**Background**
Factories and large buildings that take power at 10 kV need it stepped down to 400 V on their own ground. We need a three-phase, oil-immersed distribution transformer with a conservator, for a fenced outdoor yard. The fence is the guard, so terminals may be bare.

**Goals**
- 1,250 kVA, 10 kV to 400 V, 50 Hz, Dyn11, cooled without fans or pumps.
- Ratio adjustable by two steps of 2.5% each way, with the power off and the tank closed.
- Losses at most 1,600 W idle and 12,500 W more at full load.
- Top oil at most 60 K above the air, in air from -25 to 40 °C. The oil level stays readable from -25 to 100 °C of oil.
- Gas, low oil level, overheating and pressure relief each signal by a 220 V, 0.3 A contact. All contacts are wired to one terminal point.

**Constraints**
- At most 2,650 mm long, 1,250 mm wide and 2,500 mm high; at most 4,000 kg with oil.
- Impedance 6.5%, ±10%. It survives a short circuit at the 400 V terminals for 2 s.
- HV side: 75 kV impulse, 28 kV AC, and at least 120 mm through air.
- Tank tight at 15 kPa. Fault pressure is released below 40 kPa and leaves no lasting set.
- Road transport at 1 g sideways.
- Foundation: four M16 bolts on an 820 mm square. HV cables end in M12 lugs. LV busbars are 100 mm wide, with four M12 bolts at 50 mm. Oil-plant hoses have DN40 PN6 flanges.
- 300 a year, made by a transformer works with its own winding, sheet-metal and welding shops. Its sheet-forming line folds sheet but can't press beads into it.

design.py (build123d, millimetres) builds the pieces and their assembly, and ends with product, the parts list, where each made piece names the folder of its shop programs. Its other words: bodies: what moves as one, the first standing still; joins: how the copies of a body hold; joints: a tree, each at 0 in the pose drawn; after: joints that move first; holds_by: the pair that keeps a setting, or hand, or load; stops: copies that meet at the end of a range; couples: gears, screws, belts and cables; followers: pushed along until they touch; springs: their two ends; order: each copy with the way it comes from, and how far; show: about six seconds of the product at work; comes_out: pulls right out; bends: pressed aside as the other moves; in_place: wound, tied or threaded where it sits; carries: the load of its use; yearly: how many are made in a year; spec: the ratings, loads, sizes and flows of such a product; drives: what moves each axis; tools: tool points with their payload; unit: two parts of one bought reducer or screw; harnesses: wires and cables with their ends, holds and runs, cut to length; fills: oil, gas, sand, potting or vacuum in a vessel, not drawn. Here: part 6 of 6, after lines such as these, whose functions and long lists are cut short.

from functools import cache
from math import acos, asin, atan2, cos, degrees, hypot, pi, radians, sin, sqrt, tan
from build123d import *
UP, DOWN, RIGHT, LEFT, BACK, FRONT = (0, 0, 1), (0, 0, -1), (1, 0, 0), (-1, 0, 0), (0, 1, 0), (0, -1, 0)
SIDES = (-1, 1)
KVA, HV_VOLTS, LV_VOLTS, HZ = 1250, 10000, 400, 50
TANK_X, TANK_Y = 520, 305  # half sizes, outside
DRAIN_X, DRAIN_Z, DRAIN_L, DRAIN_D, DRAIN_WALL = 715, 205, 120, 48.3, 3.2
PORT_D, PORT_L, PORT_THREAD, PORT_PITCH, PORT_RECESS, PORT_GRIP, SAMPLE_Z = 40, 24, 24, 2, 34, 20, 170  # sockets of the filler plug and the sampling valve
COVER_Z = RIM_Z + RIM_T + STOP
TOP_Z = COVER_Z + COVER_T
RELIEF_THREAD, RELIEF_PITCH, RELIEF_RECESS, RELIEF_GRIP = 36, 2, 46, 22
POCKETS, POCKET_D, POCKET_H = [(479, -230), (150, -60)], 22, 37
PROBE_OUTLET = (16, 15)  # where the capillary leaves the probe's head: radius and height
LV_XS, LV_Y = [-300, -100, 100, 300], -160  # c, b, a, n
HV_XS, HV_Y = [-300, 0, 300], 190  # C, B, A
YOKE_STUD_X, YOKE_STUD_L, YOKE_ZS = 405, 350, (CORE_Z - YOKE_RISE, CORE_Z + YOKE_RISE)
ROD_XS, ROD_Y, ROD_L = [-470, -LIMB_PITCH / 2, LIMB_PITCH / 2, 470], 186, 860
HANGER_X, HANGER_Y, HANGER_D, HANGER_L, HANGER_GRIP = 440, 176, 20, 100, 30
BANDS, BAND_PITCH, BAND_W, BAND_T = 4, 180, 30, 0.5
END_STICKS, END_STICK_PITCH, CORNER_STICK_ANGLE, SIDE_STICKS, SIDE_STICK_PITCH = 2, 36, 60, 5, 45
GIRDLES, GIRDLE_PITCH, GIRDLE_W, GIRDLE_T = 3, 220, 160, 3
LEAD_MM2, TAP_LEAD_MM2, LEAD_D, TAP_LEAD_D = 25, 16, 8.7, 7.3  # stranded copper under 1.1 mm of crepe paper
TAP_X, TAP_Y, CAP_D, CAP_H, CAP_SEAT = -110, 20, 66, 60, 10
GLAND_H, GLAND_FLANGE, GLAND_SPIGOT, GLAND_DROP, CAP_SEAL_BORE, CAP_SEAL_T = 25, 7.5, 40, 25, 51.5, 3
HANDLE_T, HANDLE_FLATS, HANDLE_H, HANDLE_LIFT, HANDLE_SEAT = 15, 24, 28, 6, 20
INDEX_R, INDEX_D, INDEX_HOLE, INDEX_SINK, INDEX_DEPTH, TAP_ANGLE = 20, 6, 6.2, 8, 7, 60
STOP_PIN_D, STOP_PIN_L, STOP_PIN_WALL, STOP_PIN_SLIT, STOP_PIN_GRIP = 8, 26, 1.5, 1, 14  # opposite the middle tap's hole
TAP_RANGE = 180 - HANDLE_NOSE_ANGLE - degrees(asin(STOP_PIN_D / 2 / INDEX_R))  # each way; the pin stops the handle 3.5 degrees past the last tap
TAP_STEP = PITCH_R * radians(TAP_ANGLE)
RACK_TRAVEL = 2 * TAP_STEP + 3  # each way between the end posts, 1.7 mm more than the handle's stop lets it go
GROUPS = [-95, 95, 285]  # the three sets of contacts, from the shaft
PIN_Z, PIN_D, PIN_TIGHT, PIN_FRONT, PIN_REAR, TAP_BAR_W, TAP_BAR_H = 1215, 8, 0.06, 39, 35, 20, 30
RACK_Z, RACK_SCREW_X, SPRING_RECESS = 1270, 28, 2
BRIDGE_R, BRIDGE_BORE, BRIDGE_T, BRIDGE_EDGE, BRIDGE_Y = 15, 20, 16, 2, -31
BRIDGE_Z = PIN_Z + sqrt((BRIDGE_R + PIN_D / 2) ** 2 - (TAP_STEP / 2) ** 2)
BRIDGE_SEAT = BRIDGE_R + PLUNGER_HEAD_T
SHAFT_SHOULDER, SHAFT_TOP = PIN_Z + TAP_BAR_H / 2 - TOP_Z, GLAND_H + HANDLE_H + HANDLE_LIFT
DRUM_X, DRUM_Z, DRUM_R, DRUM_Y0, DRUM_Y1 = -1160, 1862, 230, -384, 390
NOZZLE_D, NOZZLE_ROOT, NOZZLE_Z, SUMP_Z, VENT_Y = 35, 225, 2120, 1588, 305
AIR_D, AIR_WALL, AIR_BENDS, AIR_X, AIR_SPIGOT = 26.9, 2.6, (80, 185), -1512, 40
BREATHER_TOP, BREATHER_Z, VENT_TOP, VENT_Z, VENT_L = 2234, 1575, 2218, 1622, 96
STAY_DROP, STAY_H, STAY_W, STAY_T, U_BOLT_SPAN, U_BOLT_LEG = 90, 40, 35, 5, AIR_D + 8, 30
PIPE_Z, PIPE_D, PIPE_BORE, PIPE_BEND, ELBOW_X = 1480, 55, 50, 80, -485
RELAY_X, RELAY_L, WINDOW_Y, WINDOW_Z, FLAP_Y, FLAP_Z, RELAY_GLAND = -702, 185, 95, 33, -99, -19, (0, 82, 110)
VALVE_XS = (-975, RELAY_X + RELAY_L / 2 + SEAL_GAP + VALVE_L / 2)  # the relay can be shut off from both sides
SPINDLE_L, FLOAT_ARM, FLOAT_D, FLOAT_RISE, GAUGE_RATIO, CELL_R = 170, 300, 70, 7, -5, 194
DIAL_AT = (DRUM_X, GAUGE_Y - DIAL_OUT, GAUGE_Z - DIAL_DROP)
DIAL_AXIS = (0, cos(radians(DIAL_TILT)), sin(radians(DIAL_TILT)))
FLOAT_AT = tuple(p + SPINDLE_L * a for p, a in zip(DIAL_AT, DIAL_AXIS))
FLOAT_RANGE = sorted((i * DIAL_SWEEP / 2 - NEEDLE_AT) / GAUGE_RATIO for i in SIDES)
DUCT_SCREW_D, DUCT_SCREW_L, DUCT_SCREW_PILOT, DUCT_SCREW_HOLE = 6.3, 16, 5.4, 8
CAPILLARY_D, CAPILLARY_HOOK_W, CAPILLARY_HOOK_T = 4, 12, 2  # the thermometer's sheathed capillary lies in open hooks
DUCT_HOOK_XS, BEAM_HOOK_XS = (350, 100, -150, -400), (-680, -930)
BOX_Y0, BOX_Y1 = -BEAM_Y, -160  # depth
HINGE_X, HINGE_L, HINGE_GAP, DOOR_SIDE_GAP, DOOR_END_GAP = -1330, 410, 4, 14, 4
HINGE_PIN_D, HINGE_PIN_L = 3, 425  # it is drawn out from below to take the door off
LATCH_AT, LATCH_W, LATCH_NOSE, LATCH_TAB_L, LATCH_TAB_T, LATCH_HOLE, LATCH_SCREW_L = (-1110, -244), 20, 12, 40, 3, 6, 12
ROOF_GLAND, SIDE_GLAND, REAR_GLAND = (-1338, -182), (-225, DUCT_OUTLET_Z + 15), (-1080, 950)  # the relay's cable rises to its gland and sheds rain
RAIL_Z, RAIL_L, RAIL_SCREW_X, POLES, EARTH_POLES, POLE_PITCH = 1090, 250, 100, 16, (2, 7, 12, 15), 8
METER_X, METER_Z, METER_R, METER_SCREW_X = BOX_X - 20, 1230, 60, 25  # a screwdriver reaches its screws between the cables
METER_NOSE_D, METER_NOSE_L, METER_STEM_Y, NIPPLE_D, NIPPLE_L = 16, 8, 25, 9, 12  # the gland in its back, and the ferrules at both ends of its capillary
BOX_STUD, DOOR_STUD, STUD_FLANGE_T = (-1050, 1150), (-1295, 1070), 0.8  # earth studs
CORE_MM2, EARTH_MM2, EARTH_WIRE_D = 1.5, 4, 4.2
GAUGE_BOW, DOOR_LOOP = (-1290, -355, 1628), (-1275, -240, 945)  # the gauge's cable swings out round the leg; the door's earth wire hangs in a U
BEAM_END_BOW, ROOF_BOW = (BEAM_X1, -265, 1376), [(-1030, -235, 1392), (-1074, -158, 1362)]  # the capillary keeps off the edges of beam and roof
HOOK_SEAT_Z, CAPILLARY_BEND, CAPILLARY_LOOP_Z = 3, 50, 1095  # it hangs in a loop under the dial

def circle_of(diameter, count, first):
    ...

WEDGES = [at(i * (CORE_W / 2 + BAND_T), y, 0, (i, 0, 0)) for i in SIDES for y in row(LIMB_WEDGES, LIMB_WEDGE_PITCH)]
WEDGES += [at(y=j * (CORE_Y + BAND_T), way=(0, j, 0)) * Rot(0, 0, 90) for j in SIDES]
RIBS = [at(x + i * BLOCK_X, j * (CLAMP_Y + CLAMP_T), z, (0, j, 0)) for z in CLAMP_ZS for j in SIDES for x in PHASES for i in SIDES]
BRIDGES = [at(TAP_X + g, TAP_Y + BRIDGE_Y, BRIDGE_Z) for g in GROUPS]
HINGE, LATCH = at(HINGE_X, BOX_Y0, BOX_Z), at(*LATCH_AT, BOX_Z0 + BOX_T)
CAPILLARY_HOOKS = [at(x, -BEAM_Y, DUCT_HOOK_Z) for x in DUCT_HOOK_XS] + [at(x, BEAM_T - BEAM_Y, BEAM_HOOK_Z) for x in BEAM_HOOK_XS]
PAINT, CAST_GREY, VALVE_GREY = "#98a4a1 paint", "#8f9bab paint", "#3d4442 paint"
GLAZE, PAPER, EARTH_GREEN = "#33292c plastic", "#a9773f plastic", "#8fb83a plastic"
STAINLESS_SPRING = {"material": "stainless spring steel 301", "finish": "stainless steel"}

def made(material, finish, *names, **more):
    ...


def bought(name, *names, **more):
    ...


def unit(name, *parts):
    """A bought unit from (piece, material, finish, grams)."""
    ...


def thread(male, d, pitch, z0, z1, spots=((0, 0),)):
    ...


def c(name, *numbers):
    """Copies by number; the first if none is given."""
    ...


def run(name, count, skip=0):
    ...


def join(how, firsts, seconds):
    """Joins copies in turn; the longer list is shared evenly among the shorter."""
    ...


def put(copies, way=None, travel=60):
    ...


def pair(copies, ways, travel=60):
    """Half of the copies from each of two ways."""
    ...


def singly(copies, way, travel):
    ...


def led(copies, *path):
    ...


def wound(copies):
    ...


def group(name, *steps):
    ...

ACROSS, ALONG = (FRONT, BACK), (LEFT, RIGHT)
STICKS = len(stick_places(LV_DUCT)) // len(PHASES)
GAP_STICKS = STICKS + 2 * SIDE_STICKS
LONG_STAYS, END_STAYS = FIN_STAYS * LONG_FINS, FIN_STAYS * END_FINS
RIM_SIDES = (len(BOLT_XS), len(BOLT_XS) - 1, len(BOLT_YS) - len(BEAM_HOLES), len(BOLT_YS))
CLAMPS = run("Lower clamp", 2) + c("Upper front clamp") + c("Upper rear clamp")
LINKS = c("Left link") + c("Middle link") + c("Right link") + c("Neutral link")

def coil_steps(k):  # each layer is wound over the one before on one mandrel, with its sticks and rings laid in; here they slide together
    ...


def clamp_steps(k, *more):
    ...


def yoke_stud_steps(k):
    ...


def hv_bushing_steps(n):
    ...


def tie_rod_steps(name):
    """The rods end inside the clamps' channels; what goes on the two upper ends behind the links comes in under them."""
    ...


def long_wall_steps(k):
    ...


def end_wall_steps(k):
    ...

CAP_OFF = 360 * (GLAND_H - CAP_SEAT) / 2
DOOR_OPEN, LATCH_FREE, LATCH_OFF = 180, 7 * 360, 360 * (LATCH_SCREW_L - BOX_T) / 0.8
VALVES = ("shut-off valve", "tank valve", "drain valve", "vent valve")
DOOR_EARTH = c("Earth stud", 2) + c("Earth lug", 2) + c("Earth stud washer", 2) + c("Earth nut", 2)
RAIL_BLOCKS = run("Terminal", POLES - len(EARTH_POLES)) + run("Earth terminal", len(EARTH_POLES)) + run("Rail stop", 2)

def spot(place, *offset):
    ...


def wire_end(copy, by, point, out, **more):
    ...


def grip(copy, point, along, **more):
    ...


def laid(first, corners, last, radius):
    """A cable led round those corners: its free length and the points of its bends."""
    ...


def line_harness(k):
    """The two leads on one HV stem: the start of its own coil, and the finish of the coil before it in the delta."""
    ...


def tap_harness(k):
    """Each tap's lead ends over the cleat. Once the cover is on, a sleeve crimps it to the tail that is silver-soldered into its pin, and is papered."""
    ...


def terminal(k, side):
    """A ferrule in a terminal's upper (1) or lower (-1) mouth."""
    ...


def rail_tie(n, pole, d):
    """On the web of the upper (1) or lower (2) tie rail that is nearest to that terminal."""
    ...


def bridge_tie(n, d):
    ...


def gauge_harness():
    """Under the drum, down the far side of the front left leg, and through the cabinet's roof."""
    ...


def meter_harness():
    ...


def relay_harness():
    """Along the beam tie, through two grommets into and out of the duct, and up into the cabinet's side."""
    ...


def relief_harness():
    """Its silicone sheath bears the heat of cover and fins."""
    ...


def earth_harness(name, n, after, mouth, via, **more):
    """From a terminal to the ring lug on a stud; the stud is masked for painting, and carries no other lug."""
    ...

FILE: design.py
def capillary_harness():
    """From the probe through the hooks behind duct and beam, down the cabinet's back, and up into the dial; it passes through no hole."""
    d = CAPILLARY_D
    probe = wire_end("Thermometer bulb-1", "lead", (POCKETS[0][0] - PROBE_OUTLET[0], POCKETS[0][1], TOP_Z + POCKET_H + PROBE_OUTLET[1]), LEFT)
    dial = wire_end("Thermometer-1", "lead", (METER_X, BOX_Y1 + METER_STEM_Y, METER_Z - METER_R - NIPPLE_L), DOWN)
    holds = {f"hook {n}": grip(f"Capillary hook-{n}", spot(hook, 0, d / 2, HOOK_SEAT_Z), LEFT) for n, hook in enumerate(CAPILLARY_HOOKS, 1)}
    bridge, pitch = bridge_tie(3, d), DUCT_HOOK_XS[0] - DUCT_HOOK_XS[1]
    loop = laid(bridge, [(*side["at"][:2], CAPILLARY_LOOP_Z) for side in (bridge, dial)], dial, CAPILLARY_BEND)
    via = ["probe", 130, "hook 1", pitch, "hook 2", pitch, "hook 3", pitch, "hook 4", 282, BEAM_END_BOW, "hook 5", pitch, "hook 6", 290, *ROOF_BOW, "bridge", *loop, "dial"]
    return {"name": "Thermometer capillary", "after": "Thermometer bulb-1", "ends": {"probe": probe, "dial": dial}, "holds": {**holds, "bridge": bridge},
            "runs": [via], "cables": [{"kind": f"grey sheathed capillary hose {d}x0.5", "d": d, "from": "probe", "to": "dial"}]}


HARNESSES = [
    *[harness(k) for harness in (line_harness, tap_harness) for k in range(3)],
    gauge_harness(), meter_harness(), relay_harness(), relief_harness(), capillary_harness(),
    earth_harness("Cabinet earth", 1, "Earth lug-1", terminal(EARTH_POLES[-1], 1), [75]),
    earth_harness("Door earth", 2, "Hinge pin-1", terminal(EARTH_POLES[0], -1), [58, "rail", 230, DOOR_LOOP], holds={"rail": rail_tie(2, EARTH_POLES[0], EARTH_WIRE_D)}),
]

product = {
    "name": "Oil-immersed distribution transformer with conservator, 1250 kVA",
    "yearly": 300,

    "pieces": {
        **made("mild steel S235", PAINT, "Tray", "Skid", "Tray end", "Drain end", "Wing plate", "Wing post", "Floor rib", "Long top tie", "Long low tie",
               "End top tie", "End low tie", "Long neck bar", "End neck bar", "Long rim bar", "End rim bar", "Long stop bar", "End stop bar", "Gusset",
               "Lashing hook", "Floor pin", "Drain pipe", "Drain flange", "Cover", "Lifting lug", "Beam pad", "Cover elbow", "Front beam", "Rear beam",
               "Leg", "Drum shell", "Drum head", "Drum ring", "Drum cover", "Hatch neck", "Hatch ring", "Hatch cover", "Top nozzle", "Sump nozzle",
               "Nozzle flange", "Vent blank", "Breather pipe", "Vent pipe", "Air pipe flange", "Gauge boss", "Feed pipe", "Square flange",
               "Cover duct", "Drop duct", "Duct cap", "Duct foot", "Oil port", "Hanger boss", "Tap boss", "Relief boss", "Thermometer pocket",
               "Maker plate frame", "Rating plate frame", "Warning plate frame", "Skid brace", "Lower clamp", "Upper front clamp", "Upper rear clamp",
               "Core foot", "Cleat bracket", "Link bracket", "Cell hook", "Tap gland", "Clamp rib", "Beam doubler", "Beam tie", "Pipe stay",
               "Long girth bar", "End girth bar", "Drum lug", "Wing stay", "Pin pad", "Roof bar", "Door tab", "Door keeper", "Pocket head", "Pocket end",
               "Duct bracket"),
        **made("mild steel S235", VALVE_GREY, "Drain blank"),
        **made("steel DC01", PAINT, "Long fin wall", "End fin wall", "Fin stay", "Cabinet body", "Cabinet roof", "Cabinet floor", "Cabinet door", "Capillary hook",
               "Tie bridge", "Tie rail"),
        **made("stainless steel 304", PAINT, "Cover inlay", "Earth boss"),
        **made("rubber NBR", "black rubber", "Cover gasket", "Drain gasket", "Relief seal", "LV gasket", "LV stem seal", "HV gasket", "HV stem seal",
               "Drum gasket", "Foot buffer", "Small gasket", "Gauge gasket", "Square gasket", "Cap seal", "Port seal"),
        **made("foam", "black rubber", "Door seal", "Door end seal"),
        **made("porcelain", GLAZE, "LV insulator", "LV lower insulator", "HV insulator"),
        **made("copper ETP", "tin", "LV stem", "LV collar"),
        **made("brass CC754S", "tin", "Flag"),
        **made("brass C360", "tin", "HV stem", "HV stem key", "LV cap", "HV cap"),
        **made("brass C360", "silver", "Contact pin"),
        **made("copper ETP", "silver", "Contact bridge"),
        **made("brass C360", "brass", "Contact plunger"),
        **made("aluminium 6061-T6", "aluminium", "Clamp foot", "Tap handle", "Tap cap"),
        **made("grain-oriented electrical steel", "#565b61 paint", "Yoke", "Outer limb", "Centre limb"),
        **made("copper winding", "copper", "LV coil", "HV coil"),
        **made("insulation winding", PAPER, "Core tube", "Barrier", "Inner end ring", "Outer end ring", "Inner edge strip", "Outer edge strip", "Rod sleeve",
               "HV stem sleeve", "Lead tube"),
        **made("insulation winding", "#e6e0c8 plastic", "Limb band", "Yoke band", "Coil band", "Coil girdle"),
        **made("pressboard", PAPER, "Clamp liner", "Foot pad", "Phase board", "Limb wedge", "Yoke shield", "LV board washer", "HV board washer", "Bar cover"),
        **made("laminated pressboard", PAPER, "Cooling stick", "Main gap stick", "Barrier stick"),
        **made("densified wood", "beech", "Pressure block", "End block", "Window spacer", "Lead cleat", "Cleat cap", "Link board", "Link cleat", "Star cleat", "Lead post"),
        **made("G10 laminate", "#55604a plastic", "Stop ring", "End board"),
        **made("copper ETP", "copper", "Start bar", "Finish bar", "Star bar"),
        **made("copper ETP", "tin", "Left link", "Middle link", "Right link", "Neutral link", "Earth strap", "Cover bond"),
        **made("stainless steel 304", "stainless steel", "Tap shaft"),
        **made("phenolic laminate", "#6b3f22 plastic", "Rack", "Pinion", "Contact bar", "End post"),
        **made("BMC", "black plastic", "Carrier"),
        **made("spring steel", "steel", "Contact spring"),
        **made("stainless steel 304", "stainless steel", "Handle spring"),
        **made("stainless spring steel 301", "stainless steel", "Door spring", flexible=True),
        **bought("ISO4017 M12x45", "Drain bolt", "Air pipe bolt", "Relay bolt"),
        **bought("ISO4017 M12x16", "Earth bolt"),
        **bought("ISO4017 M12x30", "Nozzle bolt"),
        **bought("ISO4017 M12x35", "Foot bolt"),
        **bought("ISO4017 M12x40", "Link bolt", "Vent blank bolt"),
        **bought("ISO4017 M12x50", "Cover bolt", "Bond bolt"),
        **bought("ISO4017 M12x70", "Beam bolt", "Valve bolt"),
        **bought("ISO4017 M10x35", "Drum bolt"),
        **bought("ISO4017 M10x40", "Hatch bolt"),
        **bought("ISO4017 M10x50", "Flag bolt"),
        **bought("ISO4017 M10x80", "Cleat bolt", "Link cleat bolt"),
        **bought("ISO4017 M8x25", "Gauge bolt", "Strap bolt", "Cabinet bolt"),
        **bought("ISO4017 M8x110", "Post bolt"),
        **bought("ISO7045 M5x8", "Clip screw", "Spring screw"),
        **bought("ISO7045 M5x10", "Handle screw", "Rail screw", "Thermometer screw"),
        **bought(f"ISO7045 M5x{LATCH_SCREW_L}", "Door screw"),
        **bought("ISO7045 M5x30", "Rack screw", material="PEEK", finish="#c9b99a plastic"),  # no metal floats beside the live rings
        **bought("ISO4035 M42x3", "LV nut", material="brass", finish="tin"),  # with this fine pitch it is sold as ISO 8675
        **bought("ISO4035 M16", "Yoke lock nut"),
        **bought("ISO4035 M12", "Tie rod lock nut"),
        **bought("ISO4035 M12", "HV lock nut", material="brass", finish="tin"),
        **bought(f"ISO4032 M{HANGER_D}", "Hanger nut"),
        **bought("ISO4032 M16", "Yoke nut"),
        **bought("ISO4032 M12", "Cover nut", "Drain nut", "Tie rod nut", "Link nut", "Beam nut", "Air pipe nut", "Valve nut", "Relay nut", "Duct nut", "Bond nut"),
        **bought("ISO4032 M12", "HV nut", "HV terminal nut", material="brass", finish="tin"),
        **bought("ISO4032 M10", "Flag nut", "Clamp foot nut", "Drum nut"),
        **bought("ISO4032 M8", "Strap nut", "Cabinet nut", "Stay nut"),
        **bought("ISO4032 M6", "Earth nut"),
        **bought("ISO4032 M5", "Rail nut"),
        **bought("ISO4032 M5", "Rack nut", "Rack lock nut", material="PEEK", finish="#c9b99a plastic"),
        **bought("ISO7089 M16", "Yoke washer"),
        **bought("ISO7089 M12", "Cover washer", "Earth washer", "Tie rod washer"),
        **bought("ISO7089 M12", "HV washer", material="brass", finish="tin"),
        **bought(f"conical spring washer DIN 6796 M{HANGER_D}", "Hanger washer", material="spring steel", finish="zinc steel", grams=49),
        **bought("conical spring washer DIN 6796 M12", "Link washer", "Bond washer", "Foot washer", "Beam washer", material="spring steel", finish="zinc steel", grams=12),
        **bought("stainless conical spring washer DIN 6796 M12", "HV spring washer", **STAINLESS_SPRING, grams=12),
        **bought("conical spring washer DIN 6796 M10", "Flag washer", "Cleat washer", **STAINLESS_SPRING, grams=6.5),
        **bought("conical spring washer DIN 6796 M8", "Strap washer", "Post washer", "Stay washer", "Cabinet washer", **STAINLESS_SPRING, grams=3.1),
        **bought("conical spring washer DIN 6796 M6", "Earth stud washer", **STAINLESS_SPRING, grams=1.4),
        **bought("conical spring washer DIN 6796 M5", "Handle lock washer", **STAINLESS_SPRING, grams=0.7),
        **bought("conical spring washer M42, 43 x 90 x 3.5", "LV spring washer", material="beryllium copper", finish="tin", grams=135),  # no steel ring round a stem
        **bought("conical spring washer M42, 43 x 66 x 5", "LV cap washer", material="beryllium copper", finish="tin", grams=81),  # aged, 1100 MPa proof stress
        **bought("wide washer 5.3 x 20", "Handle washer", material="stainless steel 304", finish="stainless steel", grams=3.5),
        **bought(f"ROD M16x{YOKE_STUD_L}", "Yoke stud"),
        **bought(f"ROD M{HANGER_D}x{HANGER_L}", "Hanger rod"),
        **bought(f"ROD M12x{ROD_L}", "Tie rod"),
        **bought("grooved pin ISO 8745 6 x 20", "Index pin", material="stainless steel 304", finish="stainless steel", grams=4.4),
        **bought(f"slotted spring pin ISO 8752 {STOP_PIN_D} x {STOP_PIN_L}", "Stop pin", material="stainless steel 420", finish="stainless steel", grams=6),
        **bought(f"hexagon washer head tapping screw ISO 7053 ST{DUCT_SCREW_D} x {DUCT_SCREW_L}", "Duct screw", material="steel", finish="zinc steel", grams=7,
                 threads=thread(True, DUCT_SCREW_D, -1.8, 0, -DUCT_SCREW_L)),
        **bought("grooved pin ISO 8740 4 x 28", "Cross pin", material="stainless steel 304", finish="stainless steel", grams=2.7),
        **bought("ORING 12x2.5", "Shaft O-ring", material="rubber NBR"),
        **bought("cable gland M16 x 1.5 for 5 to 10 mm, IP68, with its sealing ring", "Cable gland", "Side gland", material="brass", finish="nickel", grams=30,
                 threads=thread(True, 16, 1.5, 0, -8)),
        **bought("gland lock nut M16 x 1.5", "Gland nut", material="brass", finish="nickel", grams=5, threads=thread(False, 16, 1.5, 0, 4)),
        **bought("cable gland M25 x 1.5 with blanking plug", "Site gland", material="brass", finish="nickel", grams=75, threads=thread(True, 25, 1.5, 0, -8)),
        **bought("gland lock nut M25 x 1.5", "Site gland nut", material="brass", finish="nickel", grams=10, threads=thread(False, 25, 1.5, 0, 4)),
        **bought("weld stud M12 x 25", "Cover stud", material="mild steel S235", finish="steel", grams=22, threads=thread(True, 12, 1.75, 25, 3)),
        **bought("weld stud M12 x 30", "Beam stud", material="mild steel S235", finish="steel", grams=26, threads=thread(True, 12, 1.75, 30, 3)),
        **bought("weld stud M10 x 50", "Bushing stud", material="mild steel S235", finish="steel", grams=30, threads=thread(True, 10, 1.5, 50, 3)),
        **bought("flanged earthing weld stud M6 x 12", "Earth stud", material="stainless steel 304", finish="stainless steel", grams=3, threads=thread(True, 6, 1, 12, STUD_FLANGE_T)),
        **bought("U-bolt M8 for a DN20 pipe", "U-bolt", material="steel", finish="zinc steel", grams=45,
                 threads=thread(True, 8, 1.25, U_BOLT_LEG, 5, [(i * U_BOLT_SPAN / 2, 0) for i in SIDES])),
        **bought("rubber-lined P-clip for a 9 mm cable", "Cable clip", material="stainless steel 304", finish="stainless steel", grams=5),
        **bought("crimp ring lug 4 mm2 M6", "Earth lug", material="copper", finish="tin", grams=2),
        **bought(f"crimp cable lug {LEAD_MM2} mm2 M12", "Cable lug", material="copper", finish="tin", grams=20),
        **bought("laminated copper connector 90 x 10 x 235, 2000 A", "Phase flexible", material="copper", finish="tin", grams=1730),
        **bought("laminated copper connector 90 x 10 x 265, 2000 A", "Neutral flexible", material="copper", finish="tin", grams=1970),
        **bought("rubber grommet for a 20 mm hole", "Grommet", material="rubber EPDM", finish="black rubber", grams=3),
        **bought("rubber grommet for a 20 mm hole, 7 mm grip", "Beam grommet", material="rubber EPDM", finish="black rubber", grams=4),
        **bought("pressure relief valve DN25, 35 kPa, with signal switch 220 V 0.3 A, prewired", "Relief valve", material="aluminium", finish=CAST_GREY, grams=700,
                 threads=thread(True, RELIEF_THREAD, RELIEF_PITCH, 0, -RELIEF_GRIP)),
        **bought("collared screw plug M24 x 2", "Filler plug", material="steel", finish="zinc steel", grams=120, threads=thread(True, PORT_THREAD, PORT_PITCH, 0, -PORT_GRIP)),
        **bought("oil sampling cock M24 x 2 with cap", "Sampling valve", material="brass", finish="nickel", grams=260, threads=thread(True, PORT_THREAD, PORT_PITCH, 0, -PORT_GRIP)),
        **bought("thermometer pocket plug M16 x 1.5", "Pocket plug", material="brass", finish="nickel", grams=90, threads=thread(True, 16, 1.5, 0, -14)),
        **bought("thermometer sensing probe M16 x 1.5 on a capillary", "Thermometer bulb", material="brass", finish="nickel", grams=150, threads=thread(True, 16, 1.5, 0, -14)),
        **bought("dial thermometer 0 to 120 C with two contacts 220 V 0.3 A, prewired", "Thermometer", material="aluminium", finish=CAST_GREY, grams=1100,
                 threads=thread(False, 5, 0.8, 0, 12, [(i * METER_SCREW_X, 0) for i in SIDES])),
        **bought("flanged sampling cock DN20", "Sump cock", material="brass", finish="nickel", grams=1100),
        **bought("conservator air cell 115 l with a neck flange", "Air cell", material="rubber NBR", finish="black rubber", grams=1500),
        **bought("braided flexible connector DN50 with square flanges", "Flexible connector", material="stainless steel 304", finish="#6d6c68 paint", grams=3200),
        **bought("self-adhesive vent filter pad 40 x 24 x 5", "Filter pad", material="foam", finish="black rubber", grams=0.3),
        **bought("DIN rail 35 x 7.5", "Terminal rail", material="steel", finish="zinc steel", grams=85),
        **bought("feed-through terminal 6 mm2 for DIN rail, clip-on", "Terminal", material="PA6 V0", finish="grey plastic", grams=14),
        **bought("earth terminal 6 mm2 for DIN rail, clip-on", "Earth terminal", material="PA6 V0", finish=EARTH_GREEN, grams=22),
        **bought("end stop for DIN rail, clip-on", "Rail stop", material="PA6 V0", finish="dark grey plastic", grams=8),
        **unit("flanged ball valve DN40 PN6", ("Drain valve", "cast iron", VALVE_GREY, 4200), ("Drain ball", "stainless steel 304", "stainless steel", 450)),
        **unit("flanged ball valve DN20 with hand wheel", ("Vent valve", "cast iron", "#596160 paint", 2300), ("Vent wheel", "stainless steel 304", "#4a4444 paint", 190)),
        **unit("wafer butterfly valve DN50 with square", ("Tank valve", "cast steel", CAST_GREY, 2200), ("Tank valve disc", "steel", "zinc steel", 250)),
        **unit("wafer butterfly valve DN50 with lever", ("Shut-off valve", "cast steel", CAST_GREY, 2200), ("Shut-off disc", "steel", "#b5655f paint", 330)),
        **unit("silica gel breather 1 kg with oil cup", ("Breather", "aluminium", PAINT, 900), ("Breather jar", "glass", "#d9892b plastic", 1700)),
        **unit("gas relay DN50 with alarm and trip contacts 220 V 0.3 A, prewired", ("Gas relay", "aluminium", CAST_GREY, 5500),
               ("Relay glass", "glass", "#37474f plastic", 30), ("Relay flap", "aluminium", CAST_GREY, 60)),
        **unit("dial oil level gauge with float, bevel gearbox and low-level contact 220 V 0.3 A, prewired", ("Level gauge", "aluminium", "#858f9a paint", 3200),
               ("Gauge gland", "PA6", "#8a4652 plastic", 20), ("Gauge glass", "glass", "clear", 130),
               ("Gauge needle", "aluminium", "black paint", 10), ("Gauge float", "stainless steel 304", "stainless steel", 110)),
        **unit(f"weld-on piano hinge 40 x {HINGE_L} with a removable pin", ("Fixed hinge leaf", "mild steel S235", PAINT, 140),
               ("Door hinge leaf", "mild steel S235", PAINT, 120), ("Hinge pin", "stainless steel 304", "stainless steel", 24)),
    },
    "bodies": {
        "tank": c("Tray"),
        "tap cap": c("Tap cap"),
        "tap shaft": c("Tap shaft") + c("Pinion") + c("Cross pin") + c("Handle spring") + c("Handle washer") + c("Handle lock washer") + c("Handle screw") + run("Shaft O-ring", 2),
        "tap handle": c("Tap handle") + c("Index pin"),
        "rack": c("Rack") + run("Carrier", 3) + run("Rack screw", 6) + run("Rack nut", 6) + run("Rack lock nut", 6) + run("Contact spring", 3),
        **{f"{part} {n}": c(f"Contact {part}", n) for part in ("bridge", "plunger") for n in (1, 2, 3)},
        "shut-off disc": c("Shut-off disc"),
        "tank valve disc": c("Tank valve disc"),
        "drain ball": c("Drain ball"),
        "vent wheel": c("Vent wheel"),
        "float": c("Gauge float"),
        "needle": c("Gauge needle"),
        "relay flap": c("Relay flap"),
        "door": c("Cabinet door") + c("Door hinge leaf") + c("Door tab") + run("Filter pad", 4) + DOOR_EARTH,
        "door screw": c("Door screw"),
    },
    "joins": [
        # Tank: MAG seams, oil-tight; each leg of a fin stay is spot-welded to its sheet every 80 mm, by flat scissor arms that reach between the fins.
        # The girth bars go on after the fin walls' laps are welded, and are welded from below
        *join("weld", run("Skid", 2) + c("Tray end") + c("Drain end") + run("Gusset", 4) + c("Earth boss") + run("Pin pad", 2) + run("Long fin wall", 2), c("Tray")),
        *join("weld", run("Floor pin", 2), run("Pin pad", 2)),
        *join("weld", run("End fin wall", 2), c("Tray end") + c("Drain end")),
        *join("weld", run("Fin stay", 2 * LONG_STAYS), run("Long fin wall", 2)),
        *join("weld", run("Fin stay", 2 * END_STAYS, 2 * LONG_STAYS), run("End fin wall", 2)),
        *join("weld", c("Drain pipe"), c("Drain end") + c("Drain flange")),
        *join("weld", run("Skid brace", 4), run("Skid", 2)),
        *join("weld", run("Skid brace", 4) + run("Floor rib", 2) + run("Long girth bar", 2), c("Tray")),
        *join("weld", run("Floor rib", 2), c("Skid", 1, 2, 1, 2)),
        *join("weld", run("End girth bar", 2), c("Tray end") + c("Drain end")),
        *join("weld", run("Long girth bar", 2), c("End girth bar", 1, 2, 1, 2)),
        *join("weld", run("Gusset", 4), run("Long girth bar", 2)),
        *join("weld", run("Oil port", 2), c("Tray end") + c("Drum shell")),
        *[j for name, count in (("Wing post", 4), ("Wing stay", 4), ("Wing plate", 4), ("Long top tie", 2), ("Long low tie", 2), ("Long neck bar", 2))
          for j in join("weld", run(name, count), run("Long fin wall", 2))],
        *[j for name in ("End top tie", "End low tie", "End neck bar") for j in join("weld", run(name, 2), run("End fin wall", 2))],
        *join("weld", run("Wing post", 4) + run("Wing stay", 4), run("Wing plate", 4) * 2),
        *[j for ends in (run("End fin wall", 2), c("Tray end") + c("Drain end"), run("End neck bar", 2)) for j in join("weld", run("Wing plate", 4), ends * 2)],
        *join("weld", run("Long neck bar", 2) + run("End neck bar", 2), run("Long rim bar", 2) + run("End rim bar", 2)),
        *join("weld", run("Long stop bar", 2) + run("End stop bar", 2), run("Long rim bar", 2) + run("End rim bar", 2)),
        *join("weld", run("Long rim bar", 2), c("End rim bar", 1, 2, 1, 2)),
        *join("weld", run("Long neck bar", 2), c("End neck bar", 1, 2, 1, 2)),
        *join("weld", run("Lashing hook", 4), run("Long rim bar", 2)),
        *join("weld", c("Maker plate frame") + c("Rating plate frame") + c("Warning plate frame"), c("Long fin wall")),
        # Cover: MAG seams and drawn-arc studs
        *join("weld", c("Cover inlay") + run("Lifting lug", 4) + run("Beam pad", 2) + run("Cover stud", 2) + run("Hanger boss", 4)
              + run("Tap boss", 2) + c("Relief boss") + run("Thermometer pocket", 2) + run("Pocket head", 2) + c("Tap gland") + c("Cover elbow"), c("Cover")),
        *join("weld", run("Pocket end", 2), run("Thermometer pocket", 2)),
        *join("weld", c("Cover"), run("Bushing stud", 12)),
        *join("weld", run("Beam stud", 2), run("Beam pad", 2)),
        *join("weld", run("Square flange", 2), c("Feed pipe") + c("Cover elbow")),
        # Conservator: MAG seams; the gauge boss is welded inside and out, so that its tapped holes stay dry
        *[j for copies in (run("Leg", 4), run("Beam doubler", 2), c("Beam tie")) for j in join("weld", copies, c("Front beam") + c("Rear beam"))],
        *join("weld", run("Leg", 4) + c("Drum head") + c("Drum ring") + c("Hatch neck") + c("Top nozzle") + c("Sump nozzle") + c("Feed pipe")
              + run("Cell hook", 2) + run("Pipe stay", 2) + run("Drum lug", 2), c("Drum shell")),
        *join("weld", run("Nozzle flange", 2), c("Top nozzle") + c("Sump nozzle")),
        *join("weld", c("Gauge boss") + c("Hatch ring") + c("Hatch cover"), c("Drum head") + c("Hatch neck") + c("Breather pipe")),
        *join("weld", run("Air pipe flange", 3), c("Breather pipe") + c("Vent pipe", 1, 1)),
        # Duct and cabinet: MAG seams, the hinge and the door's tab spot-welded, the earth studs by capacitor discharge
        *join("weld", c("Drop duct") + c("Duct cap") + run("Duct foot", 2), c("Cover duct")),
        *join("weld", c("Duct bracket"), c("Front beam")),
        *join("weld", run("Capillary hook", len(CAPILLARY_HOOKS)), c("Cover duct", 1, 1) + c("Front beam")),
        *join("weld", run("Tie bridge", 3) + run("Tie rail", 2), c("Leg", 1, 1) + c("Cabinet body", 1, 1, 1)),
        *join("weld", c("Cabinet roof") + c("Cabinet floor") + c("Fixed hinge leaf"), c("Cabinet body")),
        *join("weld", c("Roof bar") + c("Door keeper"), c("Cabinet roof") + c("Cabinet floor")),
        *join("weld", c("Door hinge leaf") + c("Door tab"), c("Cabinet door")),
        *join("weld", run("Earth stud", 2), c("Cabinet body") + c("Cabinet door")),
        *join("glue", c("Door seal") + run("Door end seal", 2), c("Cabinet body") + c("Cabinet floor") + c("Cabinet roof")),
        *join("press", c("Hinge pin"), c("Fixed hinge leaf")),
        *join("glue", run("Filter pad", 4), c("Cabinet door")),
        *join("snap", RAIL_BLOCKS, c("Terminal rail")),
        # Coils: bars TIG-welded to the foil, the star point and links brazed by torch, paper and strips bonded by their epoxy in the oven
        *join("weld", run("Start bar", 3), run("LV coil", 3)),
        *join("weld", run("Finish bar", 3), run("LV coil", 3)),
        *join("solder", run("Finish bar", 3), c("Star bar")),
        *join("solder", LINKS, run("Start bar", 3) + c("Star bar")),
        *join("glue", run("Core tube", 3), run("LV coil", 3)),
        *join("glue", run("Bar cover", 3), run("Finish bar", 3)),
        *join("glue", run("Cooling stick", 6 * STICKS), run("LV coil", 3) + run("HV coil", 3)),
        *join("glue", run("Barrier stick", 3 * GAP_STICKS) * 2, run("Barrier", 3) + run("HV coil", 3)),
        *join("glue", run("Main gap stick", 3 * GAP_STICKS), run("Barrier", 3)),
        *join("glue", run("Main gap stick", 3 * GAP_STICKS), [seat for n in (1, 2, 3) for seat in c("Bar cover", n) * END_STICKS + c("LV coil", n) * (GAP_STICKS - END_STICKS)]),
        *join("glue", run("Inner edge strip", 6) + run("Outer edge strip", 6), run("LV coil", 3) * 2),
        *join("glue", run("Inner end ring", 6) + run("Outer end ring", 6), run("HV coil", 3) * 2),
        *join("glue", run("Coil band", 3), run("HV coil", 3)),
        *join("glue", c("End board", 1) + run("Phase board", 4) + c("End board", 2), run("Coil band", 3)),
        *join("glue", run("Coil girdle", GIRDLES) * 2, run("End board", 2)),
        *join("glue", run("Limb wedge", 3 * len(WEDGES)), run("Core tube", 3)),
        *join("glue", run("Pressure block", 24), c("Inner end ring", 1, 3, 5, 2, 4, 6)),
        *join("glue", run("End block", 4), c("Outer end ring", 1, 5, 2, 6)),
        *join("glue", run("Window spacer", 8), run("Yoke shield", 4)),
        *join("glue", c("Lead tube"), run("Lead post", 2)),
        *join("glue", (run("Outer limb", 2) + c("Centre limb")) * 2, run("Yoke", 2)),
        *join("glue", run("Limb band", 3 * BANDS), c("Outer limb", 1) + c("Centre limb") + c("Outer limb", 2)),
        *join("glue", run("Yoke shield", 4), run("Yoke", 2)),
        *join("glue", run("Foot buffer", 4), run("Core foot", 2)),
        *join("weld", run("Cleat bracket", 2), c("Upper rear clamp")),
        *join("weld", run("Link bracket", 3), c("Upper front clamp")),
        *join("weld", run("Clamp rib", len(RIBS)), CLAMPS),
        *join("weld", run("Lifting lug", 4, 4), CLAMPS[2:]),
        *join("glue", c("Yoke band", 1, 2, 1, 2, 3, 4, 3, 4), CLAMPS),
        # Bushings: the collars and keys are silver-brazed by torch; each flag's slit barrel is drawn shut on its stem
        *join("solder", run("LV collar", 4) + run("HV stem key", 3), run("LV stem", 4) + run("HV stem", 3)),
        *join("clamp", run("Flag", 4), run("LV stem", 4)),
        *join("glue", run("HV stem sleeve", 3), run("HV stem", 3)),
        *join("glue", run("Stop ring", 7), c("Cover inlay") * 4 + c("Cover") * 3),
        # Tap changer
        *join("press", run("Contact pin", 18), c("Contact bar")),
        *join("press", c("Index pin") + c("Cross pin") + c("Stop pin"), c("Tap handle") + c("Tap shaft") + c("Tap gland")),
    ],
    "joints": [
        {"name": "tap cap", "type": "screw", "on": "tank", "moves": "tap cap", "at": [TAP_X, TAP_Y, TOP_Z + CAP_SEAT], "axis": UP, "pitch": 2, "range": [0, CAP_OFF], "comes_out": True},
        {"name": "tap", "type": "hinge", "on": "tank", "moves": "tap shaft", "at": [TAP_X, TAP_Y, TOP_Z], "axis": UP, "range": [-TAP_RANGE, TAP_RANGE],
         "after": {"tap cap": CAP_OFF, "handle lift": HANDLE_LIFT}, "holds_by": c("Index pin") + c("Tap gland")},
        {"name": "handle lift", "type": "slide", "on": "tap shaft", "moves": "tap handle", "at": [TAP_X, TAP_Y, TOP_Z + GLAND_H], "axis": UP, "range": [0, HANDLE_LIFT],
         "after": {"tap cap": CAP_OFF}},
        {"name": "rack", "type": "slide", "on": "tank", "moves": "rack", "at": [TAP_X, TAP_Y, PIN_Z], "axis": RIGHT, "range": [-RACK_TRAVEL, RACK_TRAVEL]},
        *[{"name": f"{part} {n}", "type": "slide", "on": "rack", "moves": f"{part} {n}", "at": b.position, "axis": UP, "range": [0, 4]}
          for part in ("bridge", "plunger") for n, b in enumerate(BRIDGES, 1)],
        {"name": "shut-off valve", "type": "hinge", "on": "tank", "moves": "shut-off disc", "at": [VALVE_XS[0], 0, PIPE_Z], "axis": UP, "range": [0, 90],
         "holds_by": c("Shut-off valve") + c("Shut-off disc")},
        {"name": "tank valve", "type": "hinge", "on": "tank", "moves": "tank valve disc", "at": [VALVE_XS[1], 0, PIPE_Z], "axis": UP, "range": [0, 90],
         "holds_by": c("Tank valve") + c("Tank valve disc")},
        {"name": "drain valve", "type": "hinge", "on": "tank", "moves": "drain ball", "at": [DRAIN_X, 0, DRAIN_Z], "axis": DOWN, "range": [0, 90],
         "holds_by": c("Drain valve") + c("Drain ball")},
        {"name": "vent valve", "type": "hinge", "on": "tank", "moves": "vent wheel", "at": [AIR_X, VENT_Y, VENT_Z], "axis": BACK, "range": [0, 90],
         "holds_by": c("Vent valve") + c("Vent wheel")},
        {"name": "oil level", "type": "hinge", "on": "tank", "moves": "float", "at": FLOAT_AT, "axis": RIGHT, "range": FLOAT_RANGE, "holds_by": "load"},
        {"name": "needle", "type": "hinge", "on": "tank", "moves": "needle", "at": DIAL_AT, "axis": DIAL_AXIS},  # it sweeps the dial's 240 degrees only
        # Shut, the flap stays in the relay's own clip, which isn't drawn
        {"name": "relay flap", "type": "hinge", "on": "tank", "moves": "relay flap", "at": [RELAY_X, FLAP_Y, PIPE_Z + FLAP_Z], "axis": LEFT, "range": [0, 180], "holds_by": "hand"},
        {"name": "door screw", "type": "screw", "on": "tank", "moves": "door screw", "at": LATCH.position, "axis": DOWN, "pitch": 0.8, "range": [0, LATCH_OFF], "comes_out": True},
        {"name": "door", "type": "hinge", "on": "tank", "moves": "door", "at": HINGE.position, "axis": DOWN, "range": [0, DOOR_OPEN],
         "after": {"door screw": LATCH_FREE}, "holds_by": c("Door screw") + c("Door tab")},
    ],
    "drives": [],  # nothing is driven
    "tools": [],
    "stops": [
        *[{"joint": "tap", "at": i * TAP_RANGE, "between": c("Tap handle") + c("Stop pin")} for i in SIDES],
        {"joint": "rack", "at": -RACK_TRAVEL, "between": c("Carrier", 1) + c("End post", 1)},
        {"joint": "rack", "at": RACK_TRAVEL, "between": c("Carrier", 3) + c("End post", 2)},
        {"joint": "handle lift", "at": 0, "between": c("Tap handle") + c("Tap shaft")},
        {"joint": "handle lift", "at": HANDLE_LIFT, "between": c("Tap handle") + c("Handle washer")},
        *[{"joint": joint, "at": angle, "between": c(body) + c(plug)} for angle in (0, 90) for joint, body, plug in (
            ("shut-off valve", "Shut-off valve", "Shut-off disc"), ("tank valve", "Tank valve", "Tank valve disc"),
            ("drain valve", "Drain valve", "Drain ball"), ("vent valve", "Vent valve", "Vent wheel"))],
        {"joint": "relay flap", "at": 180, "between": c("Relay flap") + c("Gas relay")},
        {"joint": "door", "at": 0, "between": c("Door tab") + c("Door keeper")},
        {"joint": "door", "at": DOOR_OPEN, "between": c("Cabinet door") + c("Cabinet body")},
    ],
    "couples": [
        {"follows": "rack", "drive": "tap", "ratio": TAP_STEP / TAP_ANGLE, "between": c("Rack") + c("Pinion")},
        # The float's bevel gears turn a magnet, which draws the needle along through a sealed wall
        {"follows": "needle", "drive": "oil level", "ratio": GAUGE_RATIO, "between": c("Gauge needle") + c("Gauge float"), "unit": True},
    ],
    "followers": [
        *[{"joint": f"bridge {n}", "between": c("Contact bridge", n) + run("Contact pin", 6, 6 * (n - 1)), "toward": -1} for n in (1, 2, 3)],
        *[{"joint": f"plunger {n}", "between": c("Contact plunger", n) + c("Contact bridge", n), "toward": -1} for n in (1, 2, 3)],
    ],
    "bends": [c("Door spring") + c("Cabinet door")],
    "springs": [
        *[{"copy": f"Contact spring-{n}", "from": [f"plunger {n}", [TAP_X + g, TAP_Y + BRIDGE_Y, BRIDGE_Z + BRIDGE_SEAT]],
           "to": ["rack", [TAP_X + g, TAP_Y + BRIDGE_Y, RACK_Z + SPRING_RECESS]]} for n, g in enumerate(GROUPS, 1)],
        {"copy": "Handle spring-1", "from": ["tap handle", [TAP_X, TAP_Y, TOP_Z + GLAND_H + HANDLE_SEAT]],
         "to": ["tap shaft", [TAP_X, TAP_Y, TOP_Z + SHAFT_TOP]]},
    ],
    "harnesses": HARNESSES,
    "order": [
        # Tank; each weldment is painted before anything is bolted to it
        put(c("Tray")), put(run("Skid", 2), DOWN), put(c("Tray end") + c("Drain end") + run("Pin pad", 2), UP, 200), put(run("Floor pin", 2), UP, 200),
        put(run("Skid brace", 4) + run("Floor rib", 2), DOWN, 130),
        put(c("Drain pipe"), RIGHT), put(c("Drain flange"), RIGHT), put(c("Earth boss"), FRONT), put(c("Oil port", 1), LEFT),
        long_wall_steps(0), long_wall_steps(1), *pair(["@long wall 1", "@long wall 2"], ACROSS),
        end_wall_steps(0), end_wall_steps(1), *pair(["@end wall 1", "@end wall 2"], ALONG, 300),
        group("rim", put(c("Long rim bar")), put(run("End rim bar", 2), UP), put(c("Long rim bar", 2), UP), put(run("Long neck bar", 2), DOWN),
              put(run("End neck bar", 2), DOWN), put(run("Long stop bar", 2), UP), put(run("End stop bar", 2), UP), put(run("Lashing hook", 4), DOWN, 80)),
        put(["@rim"], UP), put(run("End girth bar", 2), FRONT, 900), *pair(run("Long girth bar", 2), ACROSS, 300), *pair(run("Gusset", 4), ACROSS, 300),
        put(c("Maker plate frame") + c("Rating plate frame") + c("Warning plate frame"), FRONT),
        put(c("Drain gasket", 1), RIGHT, 200), put(c("Drain valve") + c("Drain ball"), RIGHT, 200), put(c("Drain gasket", 2), RIGHT), put(c("Drain blank"), RIGHT),
        *pair(run("Drain bolt", 8), ALONG, 47), *pair(run("Drain nut", 8), (RIGHT, LEFT), 14), put(c("Earth washer"), FRONT), put(c("Earth bolt"), FRONT),
        put(c("Port seal", 1), LEFT), put(c("Sampling valve"), LEFT),
        # Core and coils; limbs and yokes are stacked and laced strip by strip, and go in whole here
        *[coil_steps(k) for k in range(3)],
        clamp_steps(0), clamp_steps(1), clamp_steps(2, put(run("Link bracket", 3), FRONT), put(c("Lifting lug", 5, 6), UP)),
        clamp_steps(3, put(run("Cleat bracket", 2), BACK, 100), put(c("Lifting lug", 7, 8), UP)),
        *[group(f"LV stem {n}", put(c("LV stem", n)), put(c("LV collar", n), DOWN)) for n in (1, 2, 3, 4)],
        *[hv_bushing_steps(n) for n in (1, 2, 3)],
        *[group(f"pocket {n}", put(c("Thermometer pocket", n)), put(c("Pocket end", n), DOWN)) for n in (1, 2)],
        group("tap shaft", put(c("Tap shaft")), put(run("Shaft O-ring", 2), UP)),
        group("tap switch", put(c("Contact bar")), put(run("Contact pin", 18), BACK), put(c("Carrier", 2), RIGHT, 400), put(c("Carrier", 1), LEFT, 200),
              put(c("Carrier", 3), RIGHT, 200), put(run("Contact bridge", 3), UP), put(run("Contact plunger", 3), UP), put(run("Contact spring", 3), UP),
              put(c("Rack"), UP), put(run("Rack screw", 6), UP), put(run("Rack nut", 6), DOWN, 15), put(run("Rack lock nut", 6), DOWN, 12)),
        group("cover", put(c("Cover")), put(c("Cover inlay"), UP), *singly(["@pocket 1", "@pocket 2"], DOWN, 60),
              put(run("Lifting lug", 4) + run("Beam pad", 2) + c("Relief boss") + run("Pocket head", 2) + c("Tap gland") + c("Cover elbow"), UP, 120),
              put(c("Square flange", 2), LEFT), put(run("Beam stud", 2) + run("Cover stud", 2) + run("Bushing stud", 12), UP), put(run("Hanger boss", 4) + run("Tap boss", 2), DOWN),
              put(run("Stop ring", 7) + c("Stop pin"), UP), put(run("LV gasket", 4) + run("HV gasket", 3), UP), put(run("LV insulator", 4), UP), put(run("LV board washer", 4), DOWN),
              put(run("LV lower insulator", 4), DOWN), *[put([f"@LV stem {n}"], DOWN, 260) for n in (1, 2, 3, 4)],
              put(run("LV stem seal", 4), UP, 120), put(run("LV cap", 4), UP, 120), put(run("LV cap washer", 4), UP, 120),
              put(run("LV nut", 4), UP, 120), put(run("Flag", 4), UP, 80),
              put(run("Flag bolt", 8), RIGHT, 55), put(run("Flag washer", 8), LEFT, 25), put(run("Flag nut", 8), LEFT, 25),
              put(run("Phase flexible", 3) + c("Neutral flexible"), DOWN), put(run("LV spring washer", 4), DOWN), put(run("LV nut", 4, 4), DOWN),
              *[put([f"@HV bushing {n}"], UP, 160) for n in (1, 2, 3)],
              *[led(c("Clamp foot", k, k + 4, k + 8), (0, 0, 30), (x, y, 0), (0, 0, 300)) for k, (x, y) in enumerate(circle_of(40, 4, 45), 1)],
              put(run("Clamp foot nut", 12), UP, 16),
              put(["@tap shaft"], UP, 150), put(c("Pinion"), DOWN, 100), put(c("Cross pin"), BACK, 30), put(run("End post", 2), DOWN), put(["@tap switch"], DOWN, 120),
              put(run("Post washer", 2), DOWN), put(run("Post bolt", 2), DOWN, 120), put(c("Tap handle"), UP), put(c("Index pin"), UP), put(c("Handle spring"), UP),
              put(c("Handle washer"), UP), put(c("Handle lock washer"), UP), put(c("Handle screw"), UP), put(run("Hanger rod", 4), DOWN), put(run("Hanger nut", 4), DOWN)),

        group("active part", put(c("Yoke", 1)), put(run("Outer limb", 2) + c("Centre limb"), UP, 160), *pair(run("Clamp liner", 2), ACROSS), *pair(["@clamp 1", "@clamp 2"], ACROSS),
              *yoke_stud_steps(0),
              put(run("Foot pad", 2), DOWN), put(run("Core foot", 2), DOWN), *pair(run("Foot washer", 4), ACROSS, 120), *pair(run("Foot bolt", 4), (UP, UP), 40),
              put(run("Foot buffer", 4), DOWN), wound(run("Limb band", 3 * BANDS)), put(run("Yoke shield", 2), FRONT, 350), wound(run("Yoke band", 2)),
              put(run("Pressure block", 12) + run("End block", 2) + run("Window spacer", 4), UP),
              *[put([f"@coil {n}"], UP, 900) for n in (1, 2, 3)], put(run("Limb wedge", 3 * len(WEDGES)), UP, 900), *singly(run("Phase board", 4), UP, 900),
              put(c("Yoke", 2), UP, 200), put(run("Yoke shield", 2, 2), BACK, 380),
              *[put(run("Pressure block", 12, 12)[k::4], way, 150) for k, way in enumerate((BACK, BACK, FRONT, FRONT))],
              put(run("End block", 2, 2), UP, 200), put(run("Clamp liner", 2, 2), UP, 200), put(["@clamp 3"], UP, 200),
              put(["@clamp 4"], UP, 200), put(c("Earth strap"), UP, 100), put(c("Strap washer"), UP), put(c("Strap bolt"), UP), put(c("Strap nut"), DOWN, 15),
              *yoke_stud_steps(1), wound(run("Yoke band", 2, 2)), *pair(c("Window spacer", 5, 8, 6, 7), ACROSS, 250),
              *pair(c("Rod sleeve", 2, 3, 6, 7), ACROSS, 50), *pair(run("End board", 2), ALONG), wound(run("Coil girdle", GIRDLES)),
              *pair(c("Rod sleeve", 1, 4, 5, 8), ACROSS, 50), put(run("Tie rod", 8), UP, 930),
              *tie_rod_steps("Tie rod washer"), *tie_rod_steps("Tie rod nut"), *tie_rod_steps("Tie rod lock nut"),
              put(run("Lead post", 2), BACK), put(c("Lead tube"), LEFT, 650), put(c("Lead cleat"), BACK), put(c("Cleat cap"), BACK),
              put(run("Cleat washer", 2), BACK), put(run("Cleat bolt", 2), BACK, 90),
              put(c("Star bar"), FRONT), put(c("Neutral link"), UP, 160), put(c("Link board"), UP, 180), put(c("Link cleat"), UP, 140), put(c("Star cleat"), FRONT),
              put(run("Cleat washer", 3, 2), FRONT), put(run("Link cleat bolt", 3), FRONT, 90),
              put(["@cover"], UP, 200), *[led(run("Hanger washer", 2, skip), (0, 0, -36), (0, 150 * j, 0)) for skip, j in zip((0, 2), SIDES)],
              *[led(run("Hanger nut", 2, skip), (0, 0, -31), (0, 150 * j, 0)) for skip, j in zip((4, 6), SIDES)],
              put(run("Link washer", 8), FRONT, 100), led(run("Link washer", 8, 8), (0, 120, 0), (-950, 0, 0)),
              put(run("Link bolt", 8), FRONT), put(run("Link nut", 8), BACK, 20),
              *[led(run(name, 3, skip), (0, 0, -40), (0, 150, 0))
                for name, skip in (("Cable lug", 0), ("Cable lug", 3), ("HV spring washer", 3), ("HV nut", 3), ("HV lock nut", 3))]),
        # Tanking
        put(c("Cover gasket"), UP), put(["@active part"], UP, 1250),
        *[put(run(name, count, sum(RIM_SIDES[:k])), way, travel)
          for name, way, travel in (("Cover bolt", UP, 55), ("Cover washer", DOWN, 20), ("Cover nut", DOWN, 17)) for k, count in enumerate(RIM_SIDES)],
        put(c("Cover bond"), BACK), put(c("Bond bolt"), UP), put(c("Bond washer"), DOWN, 19), put(c("Bond nut"), DOWN, 16),
        put(c("Relief seal"), UP), put(c("Relief valve"), UP), put(c("Pocket plug"), UP, 200), put(c("Cap seal"), UP), put(c("Tap cap"), UP),
        # Conservator and relay line
        group("hatch", put(c("Breather pipe")), put(c("Hatch cover"), DOWN, 50), put(c("Air pipe flange", 1), DOWN)),
        group("vent", put(c("Vent pipe")), put(c("Air pipe flange", 2, 3), DOWN)),
        group("conservator", put(c("Drum shell")), *pair(run("Cell hook", 2), ACROSS, 250), put(c("Drum head"), FRONT), put(c("Gauge boss"), FRONT), put(c("Drum ring"), BACK),
              put(run("Drum lug", 2), UP), put(c("Hatch neck") + c("Top nozzle") + c("Oil port", 2), UP),
              put(c("Sump nozzle") + c("Feed pipe"), DOWN), put(c("Hatch ring") + c("Nozzle flange", 1), UP),
              put(c("Nozzle flange", 2), DOWN), put(c("Square flange", 1), RIGHT), put(run("Leg", 4), DOWN), put(c("Front beam") + c("Rear beam"), DOWN),
              put(run("Beam doubler", 2), RIGHT, 180), put(c("Capillary hook", 5, 6), BACK, 90), put(c("Beam tie") + c("Duct bracket"), DOWN), put(run("Pipe stay", 2), LEFT),
              put(c("Tie bridge", 1), LEFT), put(c("Tie bridge", 2), BACK), put(run("Cable clip", 2), UP), put(run("Clip screw", 2), UP),
              {"put": c("Air cell"), "in_place": "opened"},  # it goes in folded through the drum's open end
              put(c("Small gasket", 1) + c("Port seal", 2), UP), put(c("Filler plug"), UP),
              *[led([pipe], (0, 0, 50), (0, -70, 0), (0, 0, 700)) for pipe in ("@hatch", "@vent")], put(run("Nozzle bolt", 4), UP, 32),
              put(run("U-bolt", 2), FRONT), put(run("Stay washer", 4), BACK, 20), put(run("Stay nut", 4), BACK, 20),
              put(c("Small gasket", 2), DOWN), put(c("Sump cock"), DOWN), put(run("Nozzle bolt", 4, 4), DOWN),
              put(run("Hatch bolt", 8), UP, 42), *singly(run("Drum nut", 8, 16), DOWN, 14),
              put(c("Gauge gasket"), FRONT),
              led(c("Level gauge") + c("Gauge gland") + c("Gauge glass") + c("Gauge needle") + c("Gauge float"), (0, -20, 0), (0, -280, -67), (0, -140, 0)),
              *singly(run("Gauge bolt", 4), FRONT, 26),
              put(c("Drum gasket"), BACK), put(c("Drum cover"), BACK), put(run("Drum bolt", 16), BACK), *singly(run("Drum nut", 16), FRONT, 12),
              put(c("Square gasket", 1), RIGHT), put(c("Shut-off valve") + c("Shut-off disc"), RIGHT), put(c("Square gasket", 3), RIGHT, 16),
              led(c("Flexible connector"), (12, 0, 0), (0, 100, 0), (500, 0, 0)), put(run("Valve bolt", 4), LEFT, 72), *singly(run("Valve nut", 4), RIGHT, 14)),
        put(c("Square gasket", 2), LEFT), put(c("Tank valve") + c("Tank valve disc"), LEFT), put(c("Square gasket", 4), LEFT),
        put(c("Gas relay") + run("Relay glass", 2) + c("Relay flap"), LEFT), put(run("Valve bolt", 4, 4), RIGHT, 72), *singly(run("Valve nut", 4, 4), LEFT, 14),
        put(c("Square gasket", 5), LEFT), led(["@conservator"], (0, 0, 32), (-700, 0, 0)),
        led(run("Beam bolt", 2), (0, 0, -130), (-300, 0, 0)), put(run("Beam washer", 4), UP, 25), put(run("Beam nut", 4), UP, 25),
        put(run("Relay bolt", 4), LEFT, 47), *singly(run("Relay nut", 4), RIGHT, 14),
        put(c("Small gasket", 3, 4), DOWN), put(c("Breather") + c("Breather jar"), DOWN), put(c("Vent valve") + c("Vent wheel"), DOWN),
        put(c("Small gasket", 5), DOWN), put(c("Vent blank"), DOWN),
        *[led(c("Air pipe nut", k, k + 4, 13 - k), (x, y, 0), (0, 2 * y, 0), (-250, 0, 0)) for k, (x, y) in enumerate(circle_of(90, 4, 45), 1)],
        put(run("Air pipe bolt", 8), UP, 50), put(run("Vent blank bolt", 4), DOWN, 50),
        # Cabinet and duct
        group("door", put(c("Cabinet door")), put(c("Door hinge leaf"), BACK), put(c("Door tab"), UP), *singly(DOOR_EARTH, BACK, 60), put(run("Filter pad", 4), BACK)),
        group("roof", put(c("Cabinet roof")), put(c("Roof bar"), DOWN)), group("floor", put(c("Cabinet floor")), put(c("Door keeper"), UP)),
        group("cabinet", put(c("Cabinet body")), put(c("Earth stud", 1), FRONT), put(run("Tie rail", 2), FRONT), put(c("Tie bridge", 3), BACK),
              put(c("Fixed hinge leaf"), BACK, 30), put(["@roof"], UP), put(["@floor"], DOWN),
              put(c("Terminal rail"), FRONT), put(run("Rail screw", 2), FRONT), put(run("Rail nut", 2), BACK), *singly(RAIL_BLOCKS, FRONT, 60),
              *singly(c("Earth lug", 1) + c("Earth stud washer", 1) + c("Earth nut", 1), FRONT, 60),
              put(c("Cable gland"), UP), put(c("Side gland"), RIGHT), put(c("Site gland"), BACK),
              led(c("Gland nut", 1), (0, 0, -20), (80, 0, 0), (0, -150, 0)), put(c("Gland nut", 2), LEFT, 20), put(c("Site gland nut"), FRONT, 20),
              put(run("Door end seal", 2), FRONT), put(c("Door seal"), FRONT), put(c("Door spring"), FRONT), put(run("Spring screw", 2), FRONT)),
        put(["@cabinet"], DOWN), *[led(c("Cabinet bolt", n), (0, 0, -40), (-60 * i, 0, 0), (0, -150, 0)) for n, i in zip((1, 2), SIDES)],
        put(run("Cabinet washer", 2), UP, 15), put(run("Cabinet nut", 2), UP, 15),
        group("duct", put(c("Cover duct")), put(c("Drop duct"), DOWN), put(c("Duct cap"), RIGHT), put(run("Duct foot", 2), DOWN), put(run("Capillary hook", 4), BACK)),
        led(["@duct"], (0, 0, 30), (0, -400, 0)), put(run("Duct nut", 2), UP, 20), put(c("Duct screw"), DOWN, 20), put(c("Grommet") + c("Beam grommet"), BACK, 15),
        # Dial, capillary and probe are one sealed unit. The cabinet is wired before its door is hung
        put(c("Thermometer"), BACK), put(run("Thermometer screw", 2), FRONT), put(c("Thermometer bulb"), UP, 200),
        put(["@door"], FRONT), put(c("Hinge pin"), DOWN, HINGE_PIN_L), put(c("Door screw"), DOWN),
    ],
    "show": [
        {"move": {"door screw": LATCH_FREE}, "seconds": 0.3},
        {"move": {"door": 120, "tap cap": CAP_OFF}, "seconds": 1.3},
        {"move": {"handle lift": HANDLE_LIFT}, "seconds": 0.3},
        {"move": {"tap": 2 * TAP_ANGLE, "oil level": 30}, "seconds": 1.2},
        {"move": {"tap": -TAP_ANGLE, "oil level": 0, **dict.fromkeys(VALVES, 90)}, "seconds": 1.5},
        {"move": {"handle lift": 0}, "seconds": 0.3},
        {"move": {"door": 0, "tap cap": 0, "relay flap": 180, **dict.fromkeys(VALVES, 0)}, "seconds": 1.3},
        {"move": {"door screw": 0}, "seconds": 0.3},
    ],
    "carries": [{"on": c("Flag", 2), "newtons": 625, "way": FRONT}, {"on": c("HV insulator", 2), "newtons": 500, "way": BACK}],  # pull of the site's bars and lines
    "fills": [{"in": "Tray-1", "of": "mineral oil", "litres": 580}, {"in": "Drum shell-1", "of": "mineral oil", "litres": 36}],  # at 20 C
    "spec": {
        "grams": 3275000,
        "size": [2370, 1120, 2250],
        "volts": HV_VOLTS, "amps": 72.2, "hz": HZ, "ka": 27.8, "bil_kv": 75, "watts_lost": 12200, "cooling": "ONAN",
        "ip": "IP00",  # the terminals are bare; the site's fence guards them
        "loads": [{"in": "Tray-1", "bar": 0.5}],  # on the floor when the relief valve lifts: its 35 kPa and the oil's head
        "flows": [
            {"of": "mineral oil", "bar": 0.15, "in": [ELBOW_X, 0, COVER_Z + 5], "out": [DRUM_X, 0, DRUM_Z - DRUM_R + 15],
             "open": {"shut-off valve": 0}, "shut": {"shut-off valve": 90}},
            {"of": "mineral oil", "bar": 0.3, "in": [TANK_X, 0, DRAIN_Z], "out": [DRAIN_X + DRAIN_L / 2 - 5, 0, DRAIN_Z],
             "open": {"drain valve": 90}, "shut": {"drain valve": 0}, "bore": 32},
        ],
        "work": [{"drive": "tap", "by": "hand", "out": "rack", "travel": 4 * TAP_STEP}],
        "mates": [
            ["Cover inlay-1", "tank hole 1/2000", [LV_XS[0], LV_Y, TOP_Z], UP],
            ["LV insulator-1", "bushing 1/2000"],
            ["Cover-1", "tank hole 24/250", [HV_XS[1], HV_Y, TOP_Z], UP],
            ["HV insulator-1", "bushing 24/250"],
            ["Cable lug-1", "lug M12"],
            ["Terminal rail-1", "DIN rail"],
            ["Terminal-1", "DIN foot"],
            ["Cabinet roof-1", "gland hole M16"],
            ["Cabinet body-1", "gland hole M25", [REAR_GLAND[0], BOX_Y1, REAR_GLAND[1]], BACK],
        ],
        "swap": {"pull": UP, "grip": "Lifting lug-1", "release": "cover bolts", "live": False, "tools": True},
    },
}
